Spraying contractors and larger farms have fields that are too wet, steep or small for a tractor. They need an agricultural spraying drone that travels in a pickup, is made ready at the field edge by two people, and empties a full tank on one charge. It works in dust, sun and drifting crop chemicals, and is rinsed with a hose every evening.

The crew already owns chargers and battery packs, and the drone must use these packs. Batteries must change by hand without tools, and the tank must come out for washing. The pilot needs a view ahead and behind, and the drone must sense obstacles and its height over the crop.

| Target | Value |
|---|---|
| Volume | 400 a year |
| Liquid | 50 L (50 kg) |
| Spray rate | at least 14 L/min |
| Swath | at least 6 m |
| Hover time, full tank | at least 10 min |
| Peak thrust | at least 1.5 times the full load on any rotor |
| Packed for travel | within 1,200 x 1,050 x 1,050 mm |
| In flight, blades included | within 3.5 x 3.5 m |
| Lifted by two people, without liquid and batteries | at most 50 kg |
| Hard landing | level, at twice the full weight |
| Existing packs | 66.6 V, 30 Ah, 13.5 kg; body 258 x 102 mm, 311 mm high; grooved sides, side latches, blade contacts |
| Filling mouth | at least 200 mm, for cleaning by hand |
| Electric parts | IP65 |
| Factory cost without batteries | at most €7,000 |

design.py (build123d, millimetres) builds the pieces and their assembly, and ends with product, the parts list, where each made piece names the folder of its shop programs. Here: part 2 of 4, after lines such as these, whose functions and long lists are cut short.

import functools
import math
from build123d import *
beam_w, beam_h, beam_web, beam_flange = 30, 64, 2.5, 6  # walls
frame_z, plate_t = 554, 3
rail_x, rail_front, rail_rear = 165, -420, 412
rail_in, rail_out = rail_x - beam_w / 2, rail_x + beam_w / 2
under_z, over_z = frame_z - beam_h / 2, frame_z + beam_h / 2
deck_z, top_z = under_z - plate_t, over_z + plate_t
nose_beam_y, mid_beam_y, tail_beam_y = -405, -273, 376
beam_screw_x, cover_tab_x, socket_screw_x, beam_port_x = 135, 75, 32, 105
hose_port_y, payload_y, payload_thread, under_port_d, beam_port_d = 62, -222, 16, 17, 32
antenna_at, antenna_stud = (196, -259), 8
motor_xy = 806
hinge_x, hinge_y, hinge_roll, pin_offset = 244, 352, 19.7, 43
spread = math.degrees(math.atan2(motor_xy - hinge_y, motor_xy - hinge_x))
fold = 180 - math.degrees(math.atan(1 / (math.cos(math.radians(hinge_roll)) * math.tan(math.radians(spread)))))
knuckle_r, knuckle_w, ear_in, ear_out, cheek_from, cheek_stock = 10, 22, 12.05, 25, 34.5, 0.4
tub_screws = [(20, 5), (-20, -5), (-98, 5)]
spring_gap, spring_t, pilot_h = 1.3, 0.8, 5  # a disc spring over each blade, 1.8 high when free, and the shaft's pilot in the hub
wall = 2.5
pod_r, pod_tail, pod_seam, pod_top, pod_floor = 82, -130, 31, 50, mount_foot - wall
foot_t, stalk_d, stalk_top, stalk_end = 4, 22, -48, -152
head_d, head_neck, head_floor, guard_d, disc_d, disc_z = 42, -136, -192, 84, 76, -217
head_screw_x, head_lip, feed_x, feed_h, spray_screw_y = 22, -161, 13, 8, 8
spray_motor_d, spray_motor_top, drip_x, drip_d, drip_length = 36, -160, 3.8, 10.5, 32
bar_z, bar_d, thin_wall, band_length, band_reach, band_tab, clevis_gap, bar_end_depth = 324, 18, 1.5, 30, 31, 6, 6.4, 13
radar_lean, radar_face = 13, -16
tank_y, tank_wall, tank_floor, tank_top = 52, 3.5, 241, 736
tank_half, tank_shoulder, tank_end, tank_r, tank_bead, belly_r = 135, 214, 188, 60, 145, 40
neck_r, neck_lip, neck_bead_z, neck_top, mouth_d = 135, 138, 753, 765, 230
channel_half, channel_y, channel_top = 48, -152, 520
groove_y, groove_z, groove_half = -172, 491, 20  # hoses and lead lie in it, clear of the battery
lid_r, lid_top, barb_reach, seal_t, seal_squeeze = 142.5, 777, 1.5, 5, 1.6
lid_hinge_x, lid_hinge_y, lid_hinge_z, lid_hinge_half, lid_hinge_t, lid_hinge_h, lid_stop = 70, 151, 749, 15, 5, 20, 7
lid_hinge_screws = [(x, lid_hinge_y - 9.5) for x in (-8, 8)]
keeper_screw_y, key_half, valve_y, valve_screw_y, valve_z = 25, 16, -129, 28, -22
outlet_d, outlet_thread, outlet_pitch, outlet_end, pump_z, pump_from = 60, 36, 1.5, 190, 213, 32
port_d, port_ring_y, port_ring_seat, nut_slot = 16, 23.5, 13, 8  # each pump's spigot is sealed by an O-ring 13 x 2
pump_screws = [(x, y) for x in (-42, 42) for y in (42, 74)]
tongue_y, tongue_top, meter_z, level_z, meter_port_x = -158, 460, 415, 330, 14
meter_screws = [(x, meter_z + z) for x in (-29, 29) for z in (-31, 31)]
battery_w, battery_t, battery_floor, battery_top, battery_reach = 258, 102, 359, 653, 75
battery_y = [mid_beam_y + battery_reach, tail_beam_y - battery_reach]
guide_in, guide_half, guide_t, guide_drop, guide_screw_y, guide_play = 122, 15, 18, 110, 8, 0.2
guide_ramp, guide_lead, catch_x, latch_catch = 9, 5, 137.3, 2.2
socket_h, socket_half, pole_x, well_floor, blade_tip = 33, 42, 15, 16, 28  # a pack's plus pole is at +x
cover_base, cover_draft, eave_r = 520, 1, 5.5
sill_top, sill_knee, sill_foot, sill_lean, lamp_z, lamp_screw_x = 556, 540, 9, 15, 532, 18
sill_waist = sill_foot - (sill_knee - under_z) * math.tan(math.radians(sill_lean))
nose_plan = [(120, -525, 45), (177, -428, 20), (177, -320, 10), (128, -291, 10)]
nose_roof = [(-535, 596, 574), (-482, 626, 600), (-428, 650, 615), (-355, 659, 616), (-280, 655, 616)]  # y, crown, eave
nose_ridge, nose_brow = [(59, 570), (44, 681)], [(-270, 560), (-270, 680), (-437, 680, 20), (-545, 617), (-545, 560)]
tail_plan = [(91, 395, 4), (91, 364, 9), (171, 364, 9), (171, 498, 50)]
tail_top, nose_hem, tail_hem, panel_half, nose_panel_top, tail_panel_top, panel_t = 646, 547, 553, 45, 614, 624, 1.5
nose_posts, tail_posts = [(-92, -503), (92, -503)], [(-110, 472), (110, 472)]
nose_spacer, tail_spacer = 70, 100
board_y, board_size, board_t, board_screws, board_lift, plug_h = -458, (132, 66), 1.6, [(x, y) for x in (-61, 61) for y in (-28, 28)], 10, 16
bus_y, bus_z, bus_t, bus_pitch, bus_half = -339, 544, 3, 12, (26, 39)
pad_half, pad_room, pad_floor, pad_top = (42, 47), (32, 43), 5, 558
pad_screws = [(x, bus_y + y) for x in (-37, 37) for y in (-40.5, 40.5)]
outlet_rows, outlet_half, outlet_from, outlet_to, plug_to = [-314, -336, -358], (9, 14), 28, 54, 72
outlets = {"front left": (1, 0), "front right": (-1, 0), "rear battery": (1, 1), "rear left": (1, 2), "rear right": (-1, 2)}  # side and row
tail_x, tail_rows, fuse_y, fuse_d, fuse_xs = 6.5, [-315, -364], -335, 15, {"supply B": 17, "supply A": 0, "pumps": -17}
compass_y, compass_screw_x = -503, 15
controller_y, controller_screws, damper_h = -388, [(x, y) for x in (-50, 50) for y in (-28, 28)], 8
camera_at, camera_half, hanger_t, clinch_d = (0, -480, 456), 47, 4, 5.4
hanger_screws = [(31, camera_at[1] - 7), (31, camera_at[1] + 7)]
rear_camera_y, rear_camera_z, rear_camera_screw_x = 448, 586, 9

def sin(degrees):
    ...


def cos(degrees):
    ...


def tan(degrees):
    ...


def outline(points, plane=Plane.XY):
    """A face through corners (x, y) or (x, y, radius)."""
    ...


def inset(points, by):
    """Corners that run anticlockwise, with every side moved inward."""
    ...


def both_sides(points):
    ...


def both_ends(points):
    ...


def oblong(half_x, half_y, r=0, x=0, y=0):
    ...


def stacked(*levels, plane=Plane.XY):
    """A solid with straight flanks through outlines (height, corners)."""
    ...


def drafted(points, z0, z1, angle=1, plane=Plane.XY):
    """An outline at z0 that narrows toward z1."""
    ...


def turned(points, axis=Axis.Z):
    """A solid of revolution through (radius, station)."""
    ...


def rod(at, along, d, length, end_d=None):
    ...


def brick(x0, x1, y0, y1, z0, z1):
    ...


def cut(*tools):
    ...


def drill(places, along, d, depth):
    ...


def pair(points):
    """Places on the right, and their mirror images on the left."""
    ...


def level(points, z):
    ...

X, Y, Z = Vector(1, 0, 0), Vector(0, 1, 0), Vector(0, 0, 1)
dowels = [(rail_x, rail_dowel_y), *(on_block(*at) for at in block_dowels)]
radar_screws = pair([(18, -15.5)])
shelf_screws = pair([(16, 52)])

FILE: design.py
# ---------------------------------------------------------------- spray head

foot_under = pod_floor - foot_t


def make_stalk_foot():
    """Its spigot passes through mount and tube, and keeps the mount from turning."""
    with BuildPart() as foot:
        add(drafted(oblong(29, 19, 9), pod_floor, foot_under))
        add(turned([(0, -23), (6.6, -23), (6.9, pod_floor), (14.5, pod_floor), (14.5, foot_under), (14, -68), (0, -68)]))
        for side in (1, -1):
            add(stacked((foot_under, oblong(1.3, 3.5, y=side * 15)), (-66, oblong(1, 3.2, y=side * 15))))
        cut(turned([(0, -23), (5.2, -23), (5.5, foot_under), (stalk_d / 2 - 2, foot_under), (stalk_d / 2 - 2, stalk_top), (stalk_d / 2 + 0.03, stalk_top), (stalk_d / 2 + 0.22, -68), (0, -68)]))
        drill(level(tub_screws[:2], foot_under), Z, 4.5, foot_t)
    return foot.part


def make_stalk():
    with BuildPart() as stalk:
        add(rod((0, 0, stalk_end), Z, stalk_d, stalk_top - stalk_end))
        drill([(0, 0, stalk_end)], Z, stalk_d - 2 * thin_wall, stalk_top - stalk_end)
    return stalk.part


head_room = [(0, head_floor), (head_d / 2 - 2.2, head_floor), (head_d / 2 - 2.6, -159), (13, -154.5), (0, -154.5)]


def head_bores():
    return [rod((side * head_screw_x, 0, head_floor), Z, 2.45, 12, 2.2) for side in (1, -1)]


def make_head_shell():
    with BuildPart() as shell:
        add(turned([(0, head_neck), (13.4, head_neck), (13.7, -150), (head_d / 2 - 0.4, -157), (head_d / 2 + 2, head_lip + 2.5), (head_d / 2 + 2, head_lip), (head_d / 2 - 0.3, head_lip - 0.2), (head_d / 2, head_floor), (0, head_floor)]))
        for side in (1, -1):
            add(rod((side * head_screw_x, 0, head_floor), Z, 7, 13.5))
            add(brick(*sorted((side * (head_d / 2 - 1.5), side * head_screw_x)), -3.5, 3.5, head_floor, head_floor + 13.5))
        cut(turned(head_room))
        cut(turned([(0, head_neck), (stalk_d / 2 + 0.2, head_neck), (stalk_d / 2 + 0.03, stalk_end), (9.5, stalk_end), (9.5, -155), (0, -155)]))
        cut(*head_bores())
    return shell.part


guard_under = head_floor - wall
guard_profile = [(0, head_floor), (27, head_floor), (33, -201), (guard_d / 2 - 0.3, -204), (guard_d / 2, -213), (guard_d / 2 - 2.2, -213), (guard_d / 2 - 2.4, -206), (31.4, -203.2), (25.6, guard_under), (0, guard_under)]


def make_disc_guard():
    """Carries the motor; a feed pipe lets the liquid onto the disc near its middle."""
    with BuildPart() as guard:
        add(turned(guard_profile))
        add(rod((feed_x, 0, guard_under), -Z, 7.6, 15, 7))
        add(rod((feed_x, 0, head_floor), Z, 6.2, feed_h, 5.8))
        cut(rod((feed_x, 0, head_floor + feed_h), -Z, 3.7, feed_h + 20, 4.3))
        drill([(0, 0, head_floor)], -Z, 7, wall)
        drill([(side * x, side * y, head_floor) for side in (1, -1) for x, y in ((head_screw_x, 0), (0, spray_screw_y))], -Z, 3.2, wall)
    return guard.part


def make_spray_disc():
    with BuildPart() as disc:
        add(turned([(0, disc_z + 6), (5, disc_z + 6), (5.2, disc_z), (disc_d / 2, disc_z), (disc_d / 2 - 0.1, disc_z - 2), (0, disc_z - 2)]))
        with PolarLocations(0, 24):
            add(brick(20, disc_d / 2 - 1, -0.6, 0.6, disc_z, disc_z + 2))
        cut(spindle_flat(0.03))
    return disc.part


def spindle_flat(play=0):
    """The spray motor's spindle where it drives the disc: 5 mm with two flats."""
    return rod((0, 0, disc_z - 2), Z, 5 + 2 * play, 8) & brick(-2.05 - play, 2.05 + play, -3, 3, disc_z - 2, disc_z + 6)


def make_spray_motor():
    """Bought: the liquid cools it on its way through the aluminium jacket, from the inlet on top to the sealed port over the feed pipe"""
    r, way_z = spray_motor_d / 2, spray_motor_top - 7
    with BuildPart() as motor:
        add(turned([(3.05, head_floor), (r, head_floor), (r, spray_motor_top - 3), (r - 3, spray_motor_top), (0, spray_motor_top), (0, head_floor + 15), (3.05, head_floor + 15)]))
        drill([(0, side * spray_screw_y, head_floor) for side in (1, -1)], Z, 3, 6)
        cut(rod((feed_x, 0, head_floor), Z, 6.2, feed_h, 5.8), rod((feed_x, 0, head_floor), Z, 4.4, way_z + 2.5 - head_floor))
        cut(rod((drip_x, 0, spray_motor_top), -Z, 8, 9.5), rod((drip_x, 0, way_z), X, 4, feed_x - drip_x))
    return motor.part


def make_drip_valve():
    """Bought: it shuts when the pump stops, so that the hose cannot drain"""
    with BuildPart() as valve:
        add(turned([(2, -5), (4, -5), (4, 0), (drip_d / 2, 0), (drip_d / 2, drip_length - 10), (2.5, drip_length - 10), (2.5, drip_length - 4), (3, drip_length - 4), (2.4, drip_length), (2, drip_length)]))
    return valve.part


def make_spray_spindle():
    with BuildPart() as spindle:
        add(rod((0, 0, disc_z + 6), Z, 6, head_floor + 14.9 - disc_z - 6))
        add(spindle_flat() & brick(-3, 3, -3, 3, disc_z - 1.5, disc_z + 6))
        add(rod((0, 0, disc_z - 1.5), -Z, 4, 6))
    return spindle.part


# ---------------------------------------------------------------- tank and pumps

def ringed(half_x, half_y, profile):
    """A profile (distance, height, radius) carried round a rectangle: flat sides and round corners."""
    low, high = profile[0][1], profile[-1][1]
    face = outline([(0, low), *profile, (0, high)], Plane.XZ)
    parts = [brick(-half_x, half_x, -half_y, half_y, low, high)]
    for turn, (out, along) in zip((0, 90, 180, 270), ((half_x, half_y), (half_y, half_x)) * 2):
        parts.append(Rot(0, 0, turn) * Solid.extrude(Pos(out, -along) * face, Y * 2 * along))
        parts.append(Rot(0, 0, turn) * Pos(out, along) * Solid.revolve(face, 90, Axis.Z))
    return parts[0].fuse(*parts[1:]).clean()


def moved_in(profile, by):
    return inset([(-50, profile[0][1]), *profile, (-50, profile[-1][1])], by)[1:-1]


@functools.cache
def tank_body(inside=0):
    """The tank's outside, or the room within its wall."""
    core_y, step = tank_end - tank_r, tank_shoulder - rail_out + 2
    belly = [(13, 257, 10), (belly_r, 283, 16), (belly_r, 660, 0)]
    bead = [(14, 478, 0), (30, 498, 8), (30, deck_z, 5)]
    shoulder = [(tank_r - step, over_z, 8), (tank_r, 629, 20), (tank_r, 686, 20), (30, tank_top, 12)]
    neck = inset([(-50, tank_top - 20), (neck_r + 10, tank_top - 20), (neck_r + 10, tank_top), (neck_r, tank_top, 4), (neck_r, neck_bead_z), (neck_lip, neck_bead_z), (neck_lip, neck_top, 6), (-50, neck_top)], inside)[1:-1]
    neck[3] = (*neck[3][:2], 0.85 * inside)
    with BuildPart() as body:
        add(ringed(tank_half - belly_r, tank_end - belly_r, moved_in(belly, inside)))
        add(stacked((tank_floor + inside, oblong(64 - inside * 0.3, 88 - inside * 0.3, 22)), (260 + inside, oblong(93 - inside * 0.3, 140 - inside * 0.3, 22))))
        add(ringed(tank_bead - 30, core_y - 14, moved_in(bead, inside)))
        add(ringed(tank_shoulder - tank_r, core_y, moved_in(shoulder, inside)))
        add(turned([(0, neck[0][1]), *neck, (0, neck[-1][1])]))
        low, high, tip, reach = deck_z - inside, over_z + inside, key_half - 0.41 * inside, tank_bead - tank_half
        for side in (1, -1):
            x, face = side * (tank_half - inside), side * (tank_bead - 1 - inside)
            add(stacked(*[(at, both_sides([(half, deck_z - 19), (half, deck_z - 7 + half)])) for at, half in ((face, tip), (x - 2 * side, tip + reach + 1))], plane=Plane.YZ))
            if inside:  # the wall runs round the hollows above the bead, beside the key and under the shoulder
                add(stacked(*[(z, both_ends([(x, 1 - tip - reach - more), (face - side / 2, -tip - 0.5 - more)])) for z, more in ((low - 1, 4.4), (low + 3.2, -1.4))]))
                for z, way, full, end in ((low, 1, core_y + 1, core_y + 7), (high, -1, core_y + 18, core_y + 25)):
                    add(stacked(*[(y, [(x - side, z - way), (x + side * leg, z - way), (x - side, z + way * leg)]) for y, leg in ((-end, 0.4), (-full, 3.3), (full, 3.3), (end, 0.4))], plane=Plane.XZ))
        channel = oblong(channel_half + inside, (channel_top - 150) / 2 + inside, 16 + inside, y=(channel_top + 150) / 2)
        recess = stacked((-channel_y - inside, channel), (tank_end + 10, inset(channel, -4)), plane=Plane.XZ)
        cut(recess.fillet(6 + inside, recess.faces().sort_by(Axis.Y)[-1].edges()))
        groove = oblong(tank_half + 20, groove_half + inside, y=groove_z)
        recess = stacked((-groove_y - inside, groove), (tank_end + 10, inset(groove, -6)), plane=Plane.XZ)
        cut(recess.fillet(6 + inside, recess.faces().sort_by(Axis.Y)[-1].edges().filter_by(Axis.X)))
        for side in (1, -1):
            panel = oblong(24 + 0.65 * inside, 85 + 0.65 * inside, 8 + 0.65 * inside, x=side * 58, y=390)
            cut(stacked((-tank_end + 4 + inside, panel), (-tank_end - 1 + inside, inset(panel, -4)), (-tank_end - 9, inset(panel, -4.2)), plane=Plane.XZ))
    return body.part


lid_hinge_holes = pair([(lid_hinge_x + x, y) for x, y in lid_hinge_screws])


def make_tank():
    with BuildPart() as tank:
        add(tank_body())
        cut(tank_body(tank_wall))
        drill([(0, 0, neck_top)], -Z, mouth_d, 10)
        drill([(0, 0, tank_floor)], Z, outlet_thread + 0.5, 10)
        drill(level(lid_hinge_holes, tank_top), -Z, 4.5, tank_wall + 1)
    return tank.part


seal_r, pilot_r, lid_skirt, catch_end, catch_half, barb_half, ear_r, ear_z, latch_root, latch_swing = 125, 112, 749, 742, 19.5, 9, 164, 756.5, 134, 5
lid_profile = [(0, lid_top - 9), (96, lid_top - 9), (104, lid_top - 3, 1), (lid_r - 9.5, lid_top - 3, 2), (lid_r - 3.3, lid_top - 9, 2), (lid_r - 3, lid_skirt), (lid_r, lid_skirt), (lid_r - 0.4, lid_top - 7.6, 4), (lid_r - 8.3, lid_top, 4), (103, lid_top, 3), (95, lid_top - 6), (0, lid_top - 6)]


def sector(points, angle, half):
    """A section (radius, height) carried round the lid's rim, half a width each way."""
    span = math.degrees(half / lid_r)
    return Rot(0, 0, angle - span) * Solid.revolve(outline(points, Plane.XZ), 2 * span, Axis.Z)


def catch_window():
    return Rot(0, 0, 270) * drafted(oblong(4.5, barb_half + 1.5, x=neck_lip + 1), lid_top + 1, neck_bead_z, 1)


def under_ear():
    return Rot(0, 0, 270) * brick(lid_r - 1, ear_r + 1, -catch_half, catch_half, catch_end, ear_z)


def under_stops():
    return [drafted(oblong(lid_hinge_half + 0.7, 3, x=x, y=lid_hinge_y + lid_stop + 2), catch_end, lid_hinge_z + lid_stop, 0.6) for x in (lid_hinge_x, -lid_hinge_x)]


lid_open = math.degrees(math.atan2(lid_stop, lid_stop + 3) + math.acos(lid_hinge_t / math.hypot(lid_stop, lid_stop + 3)))


def moulded_lid():
    """It swings on two forks, whose cross bars stop it open. One latch, with a 30 degree ramp and an ear 20 mm above the tank, snaps under the neck's bead and presses the rib into the seal."""
    rib_z, tab_end, bar_y = neck_top + seal_t - seal_squeeze, 745, lid_hinge_y + lid_stop
    tab = [(lid_r - 3, lid_skirt + 1), (lid_r - 2.9, tab_end), (lid_r + 0.05, tab_end), (lid_r - 0.1, lid_skirt + 1)]
    barb = [(lid_r - 1, neck_bead_z), (neck_lip - barb_reach, neck_bead_z), (neck_lip - barb_reach, neck_bead_z - 0.7), (lid_r - 2.6, tab_end + 1.4), (lid_r - 1, tab_end + 1.4)]
    with BuildPart() as lid:
        add(turned(lid_profile))
        add(turned([(seal_r - 1, rib_z), (seal_r + 1, rib_z), (seal_r + 1.2, lid_top - 2), (seal_r - 1.2, lid_top - 2)]))
        add(turned([(pilot_r - 2.2, neck_top - 4), (pilot_r - 0.9, neck_top - 4), (pilot_r, neck_top - 2.5), (pilot_r + 0.15, lid_top - 2), (pilot_r - 2.4, lid_top - 2)]))
        add([sector(tab, 270, catch_half), sector(barb, 270, barb_half)])
        add(Rot(0, 0, 270) * drafted(both_ends([(lid_r - 2.5, 2.5 - catch_half), (ear_r, 2.5 - catch_half, 8)]), ear_z, ear_z + 3))
        cut(*[Rot(0, 0, 270) * drafted(oblong(7, 2, x=lid_r - 2, y=side * catch_half), catch_end - 1, lid_top + 1) for side in (1, -1)])
        cut(catch_window())
        for x in (lid_hinge_x, -lid_hinge_x):
            fork = drafted(oblong(lid_hinge_half + 3.4, 30, 1.5, x=x, y=bar_y - 26.8), catch_end, lid_top - 9.5, 0.6) - drafted(oblong(lid_hinge_half + 0.3, 30, x=x, y=bar_y - 30.15), catch_end, lid_top, -0.6)
            add(fork - rod((0, 0, catch_end), Z, 2 * lid_r - 2, 40, 2 * lid_r - 3))
            cut(*[drafted(oblong(1.5, 1.5, x=x + side * (lid_hinge_half - 2), y=bar_y + 3.6), lid_top, lid_hinge_z + lid_stop + 2, 0.6) for side in (1, -1)])
        cut(*under_stops())
        drill([(0, 0, lid_top - 9)], Z, 12, 3)
    return lid.part


def make_tank_lid():
    with BuildPart() as lid:
        add(moulded_lid())
        drill([(-lid_r, lid_hinge_y, lid_hinge_z)], X, 4.2, 2 * lid_r)
    return lid.part


def make_lid_hinge():
    with BuildPart() as hinge:
        add(brick(-lid_hinge_half, lid_hinge_half, lid_hinge_y + lid_hinge_t - lid_hinge_h, lid_hinge_y + lid_hinge_t, tank_top, tank_top + lid_hinge_h))
        drill([(-lid_hinge_half, lid_hinge_y, lid_hinge_z)], X, 4, 2 * lid_hinge_half)
        drill(level(lid_hinge_screws, tank_top), Z, 4.5, lid_hinge_h)
    return hinge.part


def make_lid_seal():
    """Closed-cell NBR sponge, stretched over the lid's pilot"""
    with BuildPart() as seal:
        Cylinder(seal_r + 7, seal_t, align=(Align.CENTER, Align.CENTER, Align.MIN))
        Hole(pilot_r - 0.9)
    return seal.part


def make_breather():
    """Bought: a snap-in vent that lets air in as the tank empties"""
    with BuildPart() as vent:
        add(turned([(2, 4), (9, 4), (10, 2), (10, 0), (6, 0), (6, -3), (6.5, -3), (6.5, -4), (5, -8), (2, -8)]))
    return vent.part


carrier_z, carrier_half, carrier_end, tongue_half = tank_floor - plate_t, 52, 88, 36


def make_pump_carrier():
    """Holds both pumps under the tank; its tongue stands in the tank's channel and carries the flow meter"""
    side = outline([(carrier_end, tank_floor), (tongue_y, tank_floor, plate_t), (tongue_y, tongue_top), (tongue_y - plate_t, tongue_top), (tongue_y - plate_t, carrier_z, 2 * plate_t), (carrier_end, carrier_z)], Plane.YZ)
    with BuildPart() as carrier:
        extrude(side, tongue_half, both=True)
        extrude(outline(oblong(carrier_half, carrier_end, 6), Plane.XY.offset(carrier_z)), plate_t)
        drill([(0, 0, carrier_z)], Z, 50.4, plate_t)
        with Locations(*[(x, way * y, tank_floor) for x, y in pump_screws for way in (1, -1)]):
            CounterSinkHole(1.7, 3.36, plate_t, 90)
        drill([(x, tongue_y, z) for x, z in meter_screws], -Y, 3, plate_t)
        drill([(0, tongue_y, level_z)], -Y, 16.4, plate_t)
        drill(pair([(17, tongue_y, level_z)]), -Y, 3, plate_t)
    return carrier.part


gasket_t, gasket_gap, gasket_seat, chamber_d, strainer_top = 3, 2.3, 50, 32, 229
gasket_z, lower_relief, upper_relief = tank_floor - gasket_gap, (202, 206), (223.5, 227.5)
outlet_outside = [(outlet_d / 2 - 1, outlet_end), (outlet_d / 2, outlet_end + 1), (outlet_d / 2, carrier_z), (gasket_seat / 2, carrier_z), (gasket_seat / 2, gasket_z)]
thread_r, relief_r = outlet_thread / 2, outlet_thread / 2 + 0.2
outlet_profile = [*outlet_outside, (thread_r, gasket_z), (thread_r, upper_relief[1]), (relief_r, upper_relief[1]), (relief_r, upper_relief[0]), (chamber_d / 2, upper_relief[0]), (chamber_d / 2, lower_relief[1]), (relief_r, lower_relief[1]),
                  (relief_r, lower_relief[0]), (thread_r, lower_relief[0]), (thread_r, outlet_end + gasket_gap), (gasket_seat / 2, outlet_end + gasket_gap), (gasket_seat / 2, outlet_end)]


def make_tank_outlet():
    """M36 x 1.5 inside both ends, and a closed seat for each gasket; a port for each pump, with a lead-in for its O-ring."""
    with BuildPart() as outlet:
        add(turned(outlet_profile))
        drill([(0, -outlet_d, pump_z)], Y, port_d, 2 * outlet_d)
        cut(*[rod((0, side * outlet_d / 2, pump_z), Y * -side, port_d + 5, 2.5, port_d) for side in (1, -1)])
    return outlet.part


sump_z = tank_floor + tank_wall
nut_profile = [(11, strainer_top), (thread_r - 1.3, strainer_top), (thread_r, strainer_top + 1.3), (thread_r, sump_z), (26, sump_z), (26, sump_z + 5), (25, sump_z + 6), (11, sump_z + 6)]


def make_outlet_nut():
    """A hollow screw that draws the outlet against the tank's floor. Its cross slots take a straight key, and drain the tank to the floor"""
    with BuildPart() as nut:
        add(turned(nut_profile))
        cut(brick(-30, 30, -nut_slot / 2, nut_slot / 2, sump_z, sump_z + 7), brick(-nut_slot / 2, nut_slot / 2, -30, 30, sump_z, sump_z + 7))
    return nut.part


def make_outlet_gasket():
    with BuildPart() as gasket:
        Cylinder(22.6, gasket_t, align=(Align.CENTER, Align.CENTER, Align.MIN))
        Hole(outlet_thread / 2 + 0.2)
    return gasket.part


filter_profile = [(0, 178), (22, 178), (outlet_d / 2, 182), (outlet_d / 2, outlet_end), (thread_r, outlet_end), (thread_r, outlet_end + 9.7), (thread_r - 1.3, outlet_end + 11), (13, outlet_end + 11), (13, 184), (0, 184)]


def make_filter_cap():
    with BuildPart() as cap:
        add(turned(filter_profile))
    return cap.part


def make_strainer():
    with BuildPart() as strainer:
        add(turned([(12, 184), (12.9, 184), (12.9, strainer_top), (12, strainer_top)]))
        for z in range(204, 226, 5):
            for angle in (0, 45, 90, 135):
                drill([Vector(cos(angle), sin(angle)) * -14 + Z * z], (cos(angle), sin(angle), 0), 3.5, 28)
    return strainer.part


pump_port_y, pump_port_z = 52, (-13, 12)


def make_pump():
    """Bought: 8 L/min impeller pump with its own 18S driver; three of its four side ports are capped."""
    with BuildPart() as pump:
        extrude(outline(oblong(59, carrier_z - pump_z, 4), Plane.XZ.offset(-pump_from)), 52, dir=Y)
        add(Rot(0, 0, 90) * turned([(0, 84), (27, 84), (27, 92), (24, 92), (24, 156), (21, 162), (12, 162), (12, 166), (0, 166)], Axis.X) & brick(-30, 30, 0, 200, -30, carrier_z - pump_z))
        add([rod((x, 84, z), Y, 12, 12) for x in (-21, 21) for z in (-17, 17)])
        add(rod((0, pump_from, 0), -Y, port_d - 0.2, 12))
        cut(rod((0, port_ring_y - 1.35, 0), Y, port_d, 2.7) - rod((0, port_ring_y - 1.35, 0), Y, port_ring_seat, 2.7))
        for side in (1, -1):
            for z in pump_port_z:
                add(rod((side * 59, pump_port_y, z), X * side, 17, 13))
        cut(rod((0, pump_port_y - 7, 0), Y, 40, 14), rod((0, pump_from - 13, 0), Y, 9, 30), rod((0, pump_port_y, 0), Y, 8.1, 30), rod((0, pump_port_y, pump_port_z[1]), -X, 7, 72))
        drill(level(pump_screws, carrier_z - pump_z), -Z, 3, 9)
    return pump.part


def make_impeller():
    with BuildPart() as impeller:
        add(rod((0, pump_port_y + 4, 0), Y, 38, 2))
        add(rod((0, pump_port_y - 5, 0), Y, 8, 34.9))
        for angle in (0, 60, 120):
            add(Rot(0, angle, 0) * brick(-19, 19, pump_port_y - 5, pump_port_y + 5, -0.8, 0.8))
    return impeller.part


meter_y = tongue_y - plate_t - 13


def make_flow_meter():
    """Bought: two channels, inlets below and outlets above."""
    back = Plane.XZ.offset(plate_t - tongue_y)
    with BuildPart() as meter:
        extrude(outline(oblong(35, 25, 5, y=meter_z), back), 25)
        for x, z in meter_screws:
            extrude(outline(oblong(5, 8, 4, x=x, y=z - math.copysign(3, z - meter_z)), back), 3)
        for side in (1, -1):
            add(rod((side * meter_port_x, meter_y, meter_z - 37), Z, 18, 74))
            drill([(side * meter_port_x, meter_y, meter_z - 37)], Z, 6, 74)
        drill([(x, tongue_y, z) for x, z in meter_screws], -Y, 3.4, 7)
    return meter.part


def make_level_sensor():
    """Bought: it senses the liquid through the tank's wall."""
    with BuildPart() as sensor:
        extrude(outline(oblong(22, 11, 8, y=level_z), Plane.XZ.offset(plate_t - tongue_y)), 3)
        add(rod((0, channel_y - 0.1, level_z), -Y, 16, 22))
        drill(pair([(17, tongue_y, level_z)]), -Y, 3.4, 7)
    return sensor.part


valve_inlet, valve_outlet, coupler_end = 23, 20, 20


def make_branch_valve():
    """Bought: a tee with two 7 mm push-fit outlets, and a self-sealing coupling socket as its inlet"""
    with BuildPart() as valve:
        extrude(outline(oblong(11, valve_screw_y + 7, 6)), -4)
        extrude(outline(oblong(11, 11, 4)), valve_z - 11)
        add(rod((0, 0, valve_z), -X, 18, valve_inlet))
        add(rod((0, -valve_outlet, valve_z), Y, 13, 2 * valve_outlet))
        drill([(0, k * valve_screw_y, 0) for k in (1, -1)], -Z, 5.5, 4)
        cut(rod((0, 0, valve_z), -X, 6, valve_inlet), rod((-valve_inlet, 0, valve_z), X, 11, 10), rod((0, -valve_outlet, valve_z), Y, 7, 2 * valve_outlet))
    return valve.part


def make_hose_coupler():
    """Bought: the self-sealing insert on the tank's hose"""
    with BuildPart() as coupler:
        add(turned([(2.5, -10), (4.8, -10), (5.52, -9), (5.52, 0), (7, 0), (7, 10), (3, 10), (3, coupler_end - 4), (3.6, coupler_end - 4), (3, coupler_end), (2.5, coupler_end)]))
    return coupler.part


payload_drop, payload_lead_z = 26, -44


def make_payload_socket():
    """Bought: sealed, keyed, six poles, on an M16 x 1 stem"""
    with BuildPart() as socket:
        add(rod((0, 0, 0), Z, payload_thread, beam_flange))
        extrude(hexagon(20), -4)
        add(rod((0, 0, 0), -Z, 18, payload_drop))
        drill([(0, 0, -payload_drop)], Z, 14, 10)
    return socket.part


def make_payload_plug():
    with BuildPart() as plug:
        add(turned([(0, 10 - payload_drop), (6.4, 10 - payload_drop), (7.02, 9 - payload_drop), (7.02, -payload_drop), (10, -payload_drop), (10, payload_lead_z - 8, 3), (0, payload_lead_z - 8)]))
        add(rod((0, 0, payload_lead_z), Y, 14, 24, 12))
    return plug.part


# ---------------------------------------------------------------- batteries and electronics

socket_top, latch_z = top_z + socket_h, top_z + guide_t


def make_battery():
    """Bought: 18S 30 Ah, with its own management board and switch. Its plug is toward +y; the button beside its handle draws in a latch on each side."""
    w, t = battery_w / 2, battery_t / 2
    with BuildPart() as pack:
        extrude(outline(oblong(w, t, 4), Plane.XY.offset(battery_floor)), battery_top - battery_floor)
        for way in (1, -1):
            cut(*[brick(x - 2.5, x + 2.5, way * t - 2, way * t + 2, battery_floor + 12, 590) for x in range(-100, 101, 20)])
            groove = oblong(10, guide_half + guide_play, x=way * (guide_in - guide_play + 10))
            cut(stacked((battery_floor, inset(groove, -3)), (battery_floor + 6, groove), (top_z + guide_t, groove)))
            for z in (battery_floor + 50, battery_floor + 135):
                drill(pair([(w - 9, way * t, z)]), -Y * way, 5, 1.5)
                drill([(way * w, k * (t - 11), z) for k in (1, -1)], -X * way, 5, 1.5)
        for z in (battery_floor + 11, battery_top - 30, battery_top - 12):
            cut(brick(-w, w, -t, t, z, z + 1.2) - brick(1 - w, w - 1, 1 - t, t - 1, z, z + 1.2))
        add(stacked((battery_top, oblong(w - 3, t - 3, 6)), (battery_top + 12, oblong(w - 11, t - 8, 6))))
        cut(stacked((battery_top - 22, oblong(66, 30, 8)), (battery_top + 12, oblong(86, t - 2, 8))))
        add(brick(-90, 90, -10, 10, battery_top + 2, battery_top + 11))
        add(brick(-16, 16, t - 26, t - 2, battery_top - 5, battery_top + 17))
        add(brick(-socket_half - 3, socket_half + 3, t - 1, battery_reach + 13, socket_top, socket_top + 24))
        for x in (-pole_x, pole_x):
            nose = oblong(3.5, 10, x=x, y=battery_reach)
            add(stacked((top_z + well_floor + 1, inset(nose, 1)), (top_z + well_floor + 3, nose), (socket_top, nose)))
            cut(brick(x - 1.5, x + 1.5, battery_reach - 8, battery_reach + 8, top_z + well_floor, top_z + blade_tip + 1))
        arm, tip = catch_x - 0.3, catch_x + latch_catch
        latch = [(w - 1, battery_top - 1), (arm, battery_top - 1, 3), (arm, latch_z), (tip, latch_z), (tip, latch_z - 1), (arm - 1.5, latch_z - 8), (arm - 3, latch_z - 8), (arm - 3, battery_top - 6, 2), (w - 1, battery_top - 6)]
        for side in (1, -1):
            extrude(outline([(side * x, *rest) for x, *rest in latch], Plane.XZ), 12, both=True)
    return pack.part


def make_socket_blade():
    with BuildPart() as blade:
        extrude(outline(both_sides([(14, 6), (14, well_floor - 2), (7.5, well_floor - 2), (7.5, blade_tip, 2)]), Plane.YZ), 1.5, both=True)
    return blade.part


def make_battery_socket():
    """Bought: each anti-spark blade stands 5 mm down in a drained well 8 mm wide, where no finger or ring reaches it."""
    with BuildPart() as socket:
        extrude(outline(oblong(socket_half, 14, 2)), socket_h)
        for side in (1, -1):
            well = oblong(4, 10.5, x=side * pole_x)
            cut(stacked((well_floor, well), (socket_h - 1, well), (socket_h, inset(well, -0.6))))
            cut(Pos(side * pole_x, 0) * make_socket_blade())
            drill([(side * pole_x, 9, well_floor + 1.2)], X * side, 2, socket_half)
        drill(pair([(socket_screw_x, 0, 0)]), Z, 5.5, 4)
        drill(pair([(socket_screw_x, 0, 4)]), Z, 11, socket_h)
    return socket.part


def outlet_place(name):
    """Its x points out of the socket's mouth."""
    side, row = outlets[name]
    return Pos(0, outlet_rows[row], bus_z) * Rot(0, 0, 90 - 90 * side)


pad_pocket, pad_tap, pad_drill = oblong(*pad_room, 6.5, y=bus_y), 11, 13
plus_z, minus_z = bus_z + bus_pitch / 2, bus_z - bus_pitch / 2
plate_places = [Pos(0, 0, plus_z), Pos(0, 0, minus_z) * Rot(0, 180, 0)]
fuse_places = {name: Pos(x, fuse_y, plus_z + bus_t / 2) for name, x in fuse_xs.items()}


def make_bus_pad():
    """The tray in which the bus is potted. Its screws end in blind holes in the walls, and touch nothing live"""
    with BuildPart() as pad:
        add(brick(-pad_half[0], pad_half[0], bus_y - pad_half[1], bus_y + pad_half[1], under_z, pad_top))
        extrude(outline(pad_pocket, Plane.XY.offset(under_z + pad_floor)), pad_top - under_z, mode=Mode.SUBTRACT)
        cut(*[outlet_place(name) * brick(outlet_from, outlet_to, -outlet_half[0], outlet_half[0], -outlet_half[1], outlet_half[1]) for name in outlets])
        for d, depth in ((4, pad_tap), (3.3, pad_drill)):
            drill(level(pad_screws, under_z), Z, d, depth)
    return pad.part


def make_bus_plate():
    """Plus lies over minus, turned over, so that their fields cancel. A lead is soldered in the small hole of one plate, and passes the other in the large one"""
    with BuildPart() as plate:
        extrude(outline(oblong(*bus_half, 3, y=bus_y)), bus_t / 2, both=True)
        drill([(-tail_x, y, -bus_t) for y in tail_rows], Z, 7, 2 * bus_t)
        drill([(tail_x, y, -bus_t) for y in tail_rows], Z, 11, 2 * bus_t)
        drill([(x, fuse_y, -bus_t) for x in fuse_xs.values()], Z, 4.1, 2 * bus_t)
    return plate.part


def make_bus_post():
    """Bought with its socket: an 8 mm contact, whose fork is soldered over a plate's edge."""
    with BuildPart() as post:
        add(rod((bus_half[0] - 5, 0, 0), X, 8, outlet_to - bus_half[0] - 7))
        cut(brick(0, bus_half[0], -5, 5, -bus_t / 2, bus_t / 2))
    return post.part


def plug_face(x, tight=0):
    """One cut corner keys it."""
    y, z = outlet_half[0] - 2 + tight, outlet_half[1] - 2 + tight
    return outline([(y, -z, 2), (y, z - 4), (y - 4, z), (-y, z, 2), (-y, -z, 2)], Plane.YZ.offset(x))


def make_bus_socket():
    """Bought: two poles, keyed and sealed"""
    with BuildPart() as socket:
        add(brick(outlet_from, outlet_to, -outlet_half[0], outlet_half[0], -outlet_half[1], outlet_half[1]))
        extrude(plug_face(outlet_to - 12), 12, dir=X, mode=Mode.SUBTRACT)
        drill([(outlet_from, 0, k * bus_pitch / 2) for k in (1, -1)], X, 8, outlet_to - outlet_from)
    return socket.part


def make_bus_plug():
    with BuildPart() as plug:
        extrude(plug_face(outlet_to - 12, 0.02), plug_to - outlet_to + 12, dir=X)
    return plug.part


def make_fuse_holder():
    """Bought: its foot is soldered into the plus plate, and its cap unscrews upward"""
    r = fuse_d / 2
    with BuildPart() as holder:
        add(turned([(0, -bus_t - 1), (2, -bus_t - 1), (2, 0), (3, 0), (3, 3), (r, 3), (r, 40), (r - 1, 40), (r - 1, 41), (r, 41), (r, 52, 1.5), (0, 52)]))
        cut(brick(-5, 5, -0.8, 0.8, 50, 52))
    return holder.part


def make_bus_potting():
    """Poured round plates, contacts and soldered leads, 5 mm over the plus plate"""
    with BuildPart() as resin:
        extrude(outline(pad_pocket, Plane.XY.offset(under_z + pad_floor)), pad_top - under_z - pad_floor - 1.5)
        cut(*[place * make_bus_plate() for place in plate_places])
        cut(*[place * make_fuse_holder() for place in fuse_places.values()])
        for name in outlets:
            cut(outlet_place(name) * make_bus_socket())
            cut(*[outlet_place(name) * Pos(0, 0, k * bus_pitch / 2) * make_bus_post() for k in (1, -1)])
        drill([(-tail_x, tail_rows[0], plus_z)], Z, 9, pad_top - plus_z)
        drill([(tail_x, y, minus_z) for y in tail_rows], Z, 9, pad_top - minus_z)
    return resin.part


def make_compass():
    """Bought. It stands in the tip of the nose, far from the main leads"""
    with BuildPart() as compass:
        extrude(outline(oblong(compass_screw_x + 5, 6, 4)), 6)
        extrude(outline(oblong(10, 10, 3)), 10)
        drill(pair([(compass_screw_x, 0, 0)]), Z, 3, 6)
    return compass.part


def hexagon(across, z=0):
    return outline([(across / 2 / cos(30) * cos(a), across / 2 / cos(30) * sin(a)) for a in range(0, 360, 60)], Plane.XY.offset(z))


def make_hub_board():
    with BuildPart() as board:
        extrude(outline(oblong(board_size[0] / 2, board_size[1] / 2)), board_t)
        drill(level(board_screws, 0), Z, 3.2, board_t)
    return board.part


def make_flight_controller():
    """Bought: inertial units, RTK receiver and radio in a sealed, finned case, with two supply inputs and two CAN ports."""
    with BuildPart() as case:
        extrude(outline(oblong(56, 34, 6)), 3)
        extrude(outline(oblong(43, 36, 4)), 27)
        cut(*[brick(x - 1.5, x + 1.5, -36, 36, 20, 27) for x in range(-36, 37, 6)])
        for side in (1, -1):
            for y in (-15, -5, 5, 15):
                add(rod((side * 43, y, 13), X * side, 7, 9))
        drill(level(controller_screws, 0), Z, 3.4, 3)
    return case.part


def make_damper():
    """Bought: a rubber bobbin, M3 stud below and M3 thread above."""
    with BuildPart() as damper:
        add(turned([(0, -plate_t), (1.5, -plate_t), (1.5, 0), (5, 0), (4.2, damper_h / 2), (5, damper_h), (1.5, damper_h), (1.5, damper_h - 4), (0, damper_h - 4)]))
    return damper.part


def make_rtk_antenna():
    with BuildPart() as antenna:
        add(turned([(0, -antenna_stud), (4, -antenna_stud), (4, 0), (14.5, 0), (14.5, 8), (13.5, 9), (13.5, 24), (11, 27), (11, 66, 2), (0, 66)]))
    return antenna.part


def make_whip_antenna():
    with BuildPart() as antenna:
        add(turned([(0, -antenna_stud), (4, -antenna_stud), (4, 0), (6, 0), (6, 7), (3.5, 12), (2.4, 124, 2), (0, 124)]))
    return antenna.part


def make_front_camera():
    """Bought: pilot camera between two lamps."""
    with BuildPart() as camera:
        extrude(outline(both_sides([(18, -21, 8), (camera_half, -15, 11), (camera_half, 15, 11), (18, 21, 8)]), Plane.XZ), 16, both=True)
        for x, d, out in ((-32, 24, 3), (0, 24, 8), (32, 24, 3)):
            add(rod((x, -16, 0), -Y, d, out))
            drill([(x, -16 - out, 0)], Y, 18, 1.5)
        add(rod((camera_half - 6, 0, 0), X, 14, 6))
        drill([(camera_half, 0, 0)], -X, 5, 9)
    return camera.part


def make_lens():
    with BuildPart() as lens:
        add(turned([(0, 0), (9, 0), (9, 1.2), (5, 2.2, 12), (0, 2.2)]))
    return lens.part


def make_camera_hanger():
    drop, y = deck_z - camera_at[2], camera_at[1]
    side = outline([(23, 0), (camera_half + hanger_t, 0, 2 * hanger_t), (camera_half + hanger_t, -drop - 16), (camera_half, -drop - 16), (camera_half, -hanger_t, hanger_t), (23, -hanger_t)], Plane.XZ.offset(-y))
    with BuildPart() as hanger:
        extrude(side, 16, both=True)
        extrude(outline(oblong(16, 80, 15, x=y, y=64 - drop), Plane.YZ), 60, mode=Mode.INTERSECT)
        extrude(outline(oblong(6, 15, 5, x=y, y=-35), Plane.YZ), 60, mode=Mode.SUBTRACT)
        drill(level(hanger_screws, 0), -Z, 4.5, hanger_t)
        drill([(camera_half, y, -drop)], X, 5.5, hanger_t)
    return hanger.part


def make_rear_camera():
    """Bought, on its own stand."""
    with BuildPart() as camera:
        add(brick(-15, 15, rear_camera_y - 7, rear_camera_y + 7, under_z, rear_camera_z))
        extrude(outline(oblong(17.5, 17.5, 5, y=rear_camera_z), Plane.XZ.offset(7 - rear_camera_y)), 52, dir=Y)
        drill(pair([(rear_camera_screw_x, rear_camera_y, under_z)]), Z, 3, 8)
    return camera.part


def make_obstacle_radar():
    with BuildPart() as radar:
        extrude(outline(oblong(31, 33, 4, y=-14), Plane.XZ.offset(-radar_face)), 32)
        cut(*[brick(side * 31 - 2, side * 31 + 2, radar_face - 18, radar_face, z, z + 3) for side in (1, -1) for z in range(-40, 12, 7)])
        drill([(x, radar_face, z) for x, z in radar_screws], -Y, 3, 7)
    return radar.part


def make_radar_window():
    with BuildPart() as window:
        extrude(outline(oblong(28, 30, 3, y=-14), Plane.XZ.offset(32 - radar_face)), 1)
    return window.part


def make_ground_radar():
    with BuildPart() as radar:
        extrude(outline(oblong(28, 28, 5, y=38)), -13)
        drill(level(shelf_screws, 0), -Z, 3, 7)
    return radar.part


# ---------------------------------------------------------------- covers

def cover_walls(plan, inside, top=700):
    return drafted(inset(both_sides(plan), inside), cover_base, top, cover_draft)


def eased_eaves(body, r):
    """Rounds the edges where upright walls meet the roof."""
    roof = [edge for face in body.faces() if face.normal_at().Z > 0.3 for edge in face.edges()]
    return body.fillet(r, [edge for face in body.faces() if abs(face.normal_at().Z) < 0.1 for edge in face.edges() if edge in roof])


@functools.cache
def nose_body(inside=0):
    """Upright walls under a crowned roof, with a ridge down the middle."""
    sections = []
    for y, crown, eave in nose_roof:
        drop = inside * 1.15
        crest = [Vector(x, y, eave - drop + (crown - eave) * share) for x, share in pair([(190, -0.1), (150, 0.33), (100, 0.84), (50, 0.99)])]
        arc = Edge.make_spline(sorted(crest, key=lambda p: p.X), parameters=list(range(8)))
        sections.append(Wire([arc, *Wire.make_polygon([arc @ 1, (190, y, 500), (-190, y, 500), arc @ 0], close=False).edges()]))
    flank = outline(inset(both_sides(nose_ridge), inside), Plane.XZ.offset(260))
    brow = outline(inset(nose_brow, inside), Plane.YZ.offset(-100))
    ridge = (Solid.extrude(flank, Y * -300) & Solid.extrude(brow, X * 200)).solid()
    with BuildPart() as body:
        add(ridge.fillet(9 - inside, [e for e in ridge.edges() if e.center().Z > 590 and abs(e.center().X) > 20 and e.center().Y < -280]))
        add(cover_walls(nose_plan, inside), mode=Mode.INTERSECT)
        add(eased_eaves((Solid.make_loft(sections) & cover_walls(nose_plan, inside)).solid(), eave_r - inside))
    return body.part


@functools.cache
def tail_body(inside=0):
    with BuildPart() as body:
        add(cover_walls(tail_plan, inside))
        side = [(300, 500), (520, 500), (520, tail_top - 24), (474, tail_top, 30), (300, tail_top)]
        extrude(outline(inset(side, inside), Plane.YZ), 200, both=True, mode=Mode.INTERSECT)
    return eased_eaves(body.part.solid(), eave_r - inside)


def hem(height, flat, reach):
    """What the skirt leaves open below: level in the middle, and sweeping down at the sides."""
    return outline(both_sides([(200, 500), (200, cover_base + 9), (reach, cover_base + 9, 60), (flat, height, 60)]), Plane.XZ)


def panel_outline(bottom, top, less=0):
    return both_sides([(panel_half - less + (top - bottom) * tan(0.6 * bool(less)), bottom), (panel_half - less, top - less, 16 - less)])


def cover_fittings(posts, spacer, beam_y, way, body):
    """Two bosses for the spacers, and two tabs that lie on the crossbeam."""
    foot = under_z + wall + spacer
    bosses = [(rod((x, y, foot), Z, 8, 60, 9.1) & body(wall / 2)) - (rod((x, y, foot), Z, 4, 60, 2.9) & body(wall)) for x, y in posts]
    tabs = [brick(x - 9, x + 9, *sorted((beam_y - way * 9, beam_y + way * 21.5)), top_z, top_z + wall) for x in (cover_tab_x, -cover_tab_x)]
    return bosses + tabs


def make_nose_cover():
    with BuildPart() as cover:
        add(nose_body())
        cut(nose_body(wall))
        extrude(hem(nose_hem, 112, 142), 600, both=True, mode=Mode.SUBTRACT)
        cut(brick(-200, 200, rail_front - 1, 0, 500, top_z))
        extrude(outline(panel_outline(500, nose_panel_top, 4), Plane.XZ.offset(520)), 10, dir=-Y, mode=Mode.SUBTRACT)
        extrude(outline(both_sides([(23, 580), (23, top_z + 19, 6)]), Plane.XZ.offset(285)), 12, dir=-Y, mode=Mode.SUBTRACT)
        add(cover_fittings(nose_posts, nose_spacer, mid_beam_y, -1, nose_body))
        drill(pair([(cover_tab_x, mid_beam_y, top_z)]), Z, 5.5, wall)
    return cover.part


def make_tail_cover():
    with BuildPart() as cover:
        add(tail_body())
        cut(tail_body(wall))
        extrude(hem(tail_hem, 135, 166), 600, both=True, mode=Mode.SUBTRACT)
        cut(brick(-200, 200, 0, rail_rear + 1, 500, top_z))
        extrude(outline(panel_outline(500, tail_panel_top, 4), Plane.XZ.offset(-490)), 10, dir=Y, mode=Mode.SUBTRACT)
        extrude(outline(both_sides([(23, 580), (23, top_z + 19, 6)]), Plane.XZ.offset(-392)), 10, dir=Y, mode=Mode.SUBTRACT)
        add(cover_fittings(tail_posts, tail_spacer, tail_beam_y, 1, tail_body))
        drill(pair([(cover_tab_x, tail_beam_y, top_z)]), Z, 5.5, wall)
    return cover.part


def make_nose_panel():
    with BuildPart() as panel:
        extrude(outline(panel_outline(nose_hem - cover_base, nose_panel_top - cover_base)), panel_t)
    return panel.part


def make_tail_panel():
    with BuildPart() as panel:
        extrude(outline(panel_outline(tail_hem - cover_base, tail_panel_top - cover_base)) - outline(oblong(18, 18, 5, y=rear_camera_z - cover_base)), panel_t)
    return panel.part

def sill_body(plan, inside=0):
    whole = both_sides(plan)
    return stacked((under_z + inside, inset(whole, sill_foot + inside * (1 - tan(sill_lean)))), (sill_knee, inset(whole, sill_waist + inside)), (sill_top, inset(whole, 3.6 + inside)))


nose_sill_plan = [*nose_plan[:2], (nose_plan[1][0], -300, 20)]
tail_sill_plan = [(tail_plan[-1][0], 300, 20), tail_plan[-1]]


def sill(plan, posts, keep):
    """The dark rim between deck and cover, with a flange that the spacers clamp."""
    with BuildPart() as rim:
        add(sill_body(plan))
        cut(sill_body(plan, wall))
        extrude(outline(inset(both_sides(plan), 33), Plane.XY.offset(under_z)), wall, dir=Z, mode=Mode.SUBTRACT)
        add(keep, mode=Mode.INTERSECT)
        drill(level(posts, under_z), Z, 3.4, wall)
    return rim.part


def make_nose_sill():
    with BuildPart() as rim:
        add(sill(nose_sill_plan, nose_posts + pair([(compass_screw_x, compass_y)]), stacked((500, oblong(200, 100, y=rail_front - 101)), (600, oblong(200, 100, y=rail_front - 103)))))
    return rim.part


def sill_vents():
    return [drafted(oblong(half, 8, x=x, y=491), 490, top) for x, half, top in ((-88, 22, 534), (0, 10, 539), (88, 22, 534))]


lamp_place = Plane((0, tail_plan[-1][1] - sill_foot + (lamp_z - under_z) * tan(sill_lean), lamp_z), x_dir=X, z_dir=(0, cos(sill_lean), -sin(sill_lean))).location
lamp_seat = wall * cos(sill_lean)


def make_status_lamp():
    """Bought: it looks through the middle opening of the tail sill."""
    with BuildPart() as lamp:
        extrude(outline(oblong(lamp_screw_x + 4, 5, 2), Plane.XY.offset(-lamp_seat)), -8)
        extrude(outline(oblong(8, 4.5, 1), Plane.XY.offset(-lamp_seat)), 1.5)
        drill(pair([(lamp_screw_x, 0, -lamp_seat)]), -Z, 3, 6)
    return lamp.part


def moulded_tail_sill():
    with BuildPart() as rim:
        add(sill(tail_sill_plan, tail_posts, stacked((500, oblong(200, 100, y=rail_rear + 101)), (600, oblong(200, 100, y=rail_rear + 103)))))
        cut(*sill_vents())
    return rim.part


def make_tail_sill():
    with BuildPart() as rim:
        add(moulded_tail_sill())
        cut(*[lamp_place * rod(at, -Z, 3.4, 4) for at in pair([(lamp_screw_x, 0, 1)])])
    return rim.part


def cover_spacer(length):
    """Bought: hexagon spacer, M3 stud above and M3 thread below."""
    with BuildPart() as spacer:
        extrude(hexagon(6), length)
        add(rod((0, 0, length), Z, 3, 5))
        drill([(0, 0, 0)], Z, 3, 9)
    return spacer.part


# ---------------------------------------------------------------- standard parts

def make_screw(standard, d, length):
    """ISO 4762 cap, ISO 7380 button, ISO 10642 countersunk, or a pan-head screw for plastics."""
    key = {3: 2, 4: 2.5, 5: 3, 6: 4, 8: 5}.get(d, 2)
    shank = [(0, -length), (d / 2 - 0.35, -length), (d / 2, 0.35 - length)]
    if standard == "ISO4762":
        r = {3: 2.75, 4: 3.5, 5: 4.25, 6: 5}[d]
        head, top, key = [(d / 2, 0), (r, 0), (r, 0.9 * d), (r - 0.1 * d, d)], d, {3: 2.5, 4: 3, 5: 4, 6: 5}[d]
    elif standard == "ISO7380":
        r, top = {3: 2.85, 4: 3.8, 5: 4.75, 6: 5.25}[d], 0.55 * d
        head = [(d / 2, 0), (r, 0), (r, 0.08 * d), (0.72 * r, top, 0.45 * d)]
    elif standard == "ISO10642":
        head, top = [(d / 2, -0.62 * d), (1.12 * d, 0)], 0
    else:
        shank, head, top = [(0, -length), (0.3, -length), (d / 2, 0.8 * d - length)], [(d / 2, 0), (0.95 * d, 0), (0.95 * d, 0.83 * d, 1.2)], 0.83 * d
    with BuildPart() as screw:
        add(turned([*shank, *head, (0, top)]))
        extrude(hexagon(key, top), -0.4 * d, mode=Mode.SUBTRACT)
    return screw.part


def make_lock_nut(d):
    """ISO 10511."""
    across, body, height = {4: (7, 3.2, 5), 5: (8, 4.7, 6.2), 6: (10, 5.2, 7)}[d]
    with BuildPart() as nut:
        extrude(hexagon(across), body)
        add(rod((0, 0, body), Z, 0.94 * across, height - body, 0.8 * across))
        drill([(0, 0, 0)], Z, d, height)
    return nut.part


def make_ring(bore, outside, height, start=0):
    """Washers, bearing rings, inserts and standoffs."""
    with BuildPart() as ring:
        add(rod((0, 0, start), Z, outside, height))
        drill([(0, 0, start)], Z, bore, height)
    return ring.part


def make_antenna_nut():
    """ISO 4035, M8 x 0.75: it locks the antenna's stud in the tapped plate."""
    with BuildPart() as nut:
        extrude(hexagon(13), 4)
        drill([(0, 0, 0)], Z, 8, 4)
    return nut.part


def make_clinch_nut():
    with BuildPart() as nut:
        add(turned([(2, -0.9), (clinch_d / 2, -0.9), (clinch_d / 2, 0), (3.95, 0), (3.95, 2), (2, 2)]))
    return nut.part


def make_o_ring(bore, cord):
    with BuildPart() as ring:
        Torus((bore + cord) / 2, cord / 2)
    return ring.part


def make_grommet(hole, sheet):
    r = hole / 2
    with BuildPart() as grommet:
        add(turned([(r - 1.2, -1.5), (r + 1.2, -1.5, 0.8), (r + 1.2, 0), (r, 0), (r, sheet), (r + 1.2, sheet), (r + 1.2, sheet + 1.5, 0.8), (r - 1.2, sheet + 1.5)]))
    return grommet.part


def make_hinge_pin():
    """ISO 7379 shoulder screw, 8 x 50 with M6."""
    with BuildPart() as pin:
        add(turned([(0, 5.5), (6, 5.5), (6.5, 5), (6.5, 0), (3.985, 0), (3.985, -2 * ear_out), (3, -2 * ear_out), (3, -2 * ear_out - 11), (0, -2 * ear_out - 11)]))
        extrude(hexagon(4, 5.5), -3.3, mode=Mode.SUBTRACT)
    return pin.part


def make_root_pin():
    """ISO 4026, M5 x 5."""
    with BuildPart() as pin:
        add(turned([(0, 0), (2.1, 0), (2.5, -0.4), (2.5, -4.4), (1.9, -5), (0, -5)]))
        extrude(hexagon(2.5), -2, mode=Mode.SUBTRACT)
    return pin.part


def make_dowel(d, length):
    """ISO 2338."""
    with BuildPart() as pin:
        add(turned([(0, 0), (0.42 * d, 0), (d / 2, 0.1 * d), (d / 2, length - 0.1 * d), (0.42 * d, length), (0, length)]))
    return pin.part


def make_blade_spring():
    """DIN 2093 C 28, pressed 0.5 of its 1 mm: 680 N, so about 3 N m of friction on the blade."""
    with BuildPart() as spring:
        add(turned([(7.1, spring_gap - spring_t), (14, 0), (14, spring_t), (7.1, spring_gap)]))
    return spring.part


def make_blank_grommet():
    r = beam_port_d / 2
    with BuildPart() as grommet:
        add(make_grommet(beam_port_d, beam_web))
        add(rod((0, 0, 0), Z, 2 * r, 1.5))
    return grommet.part


# ---------------------------------------------------------------- where everything stands, in the order of assembly

places, bodies, order, joins = {}, {"frame": []}, [], []
corners = {"front left": (1, -1), "front right": (-1, -1), "rear left": (1, 1), "rear right": (-1, 1)}


def xyz(v):
    return [round(c, 4) + 0.0 for c in Vector(v)]


def point(place, *at):
    return (place * Pos(*at)).position


def heading(place, way):
    return point(place, *way) - place.position


def facing(at, way, x_dir=None):
    return Plane(Vector(at), x_dir=x_dir, z_dir=Vector(way)).location


def put(steps, piece, spots, way=Z, travel=60, body="frame", join=None, **how):
    """Places copies of a piece, and adds the step that fits them. The way is the side that they come from; None is each copy's own z."""
    names = []
    for spot in spots if isinstance(spots, list) else [spots]:
        places.setdefault(piece, []).append(spot)
        names.append(f"{piece}-{len(places[piece])}")
        bodies.setdefault(body, []).append(names[-1])
        side = xyz(heading(spot, Z) if way is None else way)
        if len(names) > 1 and steps[-1]["from"] == side:
            steps[-1]["put"].append(names[-1])
        elif steps is not None:
            steps.append({"put": [names[-1]], "from": side, "travel": travel, **how})
        if join:
            joins.append([names[-1], *join])
    return names if isinstance(spots, list) else names[0]


def along_with(steps, piece, spot, body="frame"):
    """A further part of the bought unit of the last step."""
    steps[-1]["put"].append(put([], piece, spot, body=body))
    return steps[-1]["put"][-1]


def screws(steps, piece, place, spots, way=Z, body="frame", join=None):
    return put(steps, piece, [place * facing(at, way) for at in spots], None, 50, body, join)


def copy_on(body, piece, k=0):
    return [name for name in bodies[body] if name.rpartition("-")[0] == piece][k]


def group(steps, name, inner, way, travel):
    steps += [{"group": name, "steps": inner}, {"put": ["@" + name], "from": xyz(way), "travel": travel}]


def bolt(steps, piece, at, way, grip):
    """An M5 screw and its lock nut, through a grip that is centred on a place. It works as a shear pin, and is drawn only snug on the tubes."""
    put(steps, piece, facing(at + way * grip / 2, way), None)
    put(steps, "Lock nut M5", facing(at - way * grip / 2, -way), None, 20)


home = Location()
stub_places, open_places = {}, {}
for corner, (sx, sy) in corners.items():
    out, across = Vector(sx * cos(spread), sy * sin(spread)), Vector(sx * sin(spread), -sy * cos(spread))
    to_pin = across * cos(hinge_roll) - Z * sy * sin(hinge_roll)
    stub_places[corner] = facing((sx * hinge_x, sy * hinge_y, frame_z), out.cross(to_pin), out)
    open_places[corner] = facing((sx * motor_xy, sy * motor_xy, frame_z), Z, out)  # all four rotors stand upright
root_places = {c: p * Pos(0, pin_offset) * Rot(0, 0, fold) * Pos(0, -pin_offset) for c, p in stub_places.items()}
arm_places = {c: root_places[c] * stub_places[c].inverse() * open_places[c] for c in corners}


valve_places = [Pos(side * rail_x, valve_y, under_z) * Rot(0, 0, 90 - 90 * side) for side in (1, -1)]
payload_place = Pos(-rail_x, payload_y, under_z)
battery_places = [Pos(0, y) * Rot(0, 0, 180 * (y < 0)) for y in battery_y]
compass_place = Pos(0, compass_y, under_z + wall + nose_spacer)


def pin_frame(z, way):
    """Dowels through the plates of one face, into blocks and rails; their holes are reamed in one jig."""
    for k, (sx, sy) in enumerate(corners.values()):
        for n, (x, y) in enumerate(dowels):
            under = f"Corner block-{k + 1}" if n else f"Side rail-{1 + (sx < 0)}"
            put(order, "Frame dowel", facing((sx * x, sy * y, z), -way), way, 30, join=(under, "press"))


def build_power_module():
    bus, steps = [], []
    plates = put(bus, "Bus plate", plate_places)
    for name in outlets:
        place = outlet_place(name)
        put(bus, "Bus socket", place, heading(place, X))
        for plate, k in zip(plates, (1, -1)):
            joins.append([along_with(bus, "Bus post", place * Pos(0, 0, k * bus_pitch / 2)), plate, "solder"])
    for name, place in fuse_places.items():
        put(bus, "Pump fuse" if name == "pumps" else "Avionics fuse", place, join=(plates[0], "solder"))
    pad = put(steps, "Bus pad", home)
    group(steps, "bus", bus, Z, 60)
    resin = put([], "Bus potting", home, join=(pad, "glue"))
    joins.extend([resin, plate, "glue"] for plate in plates)
    return [*steps, {"put": [resin], "in_place": "poured"}]
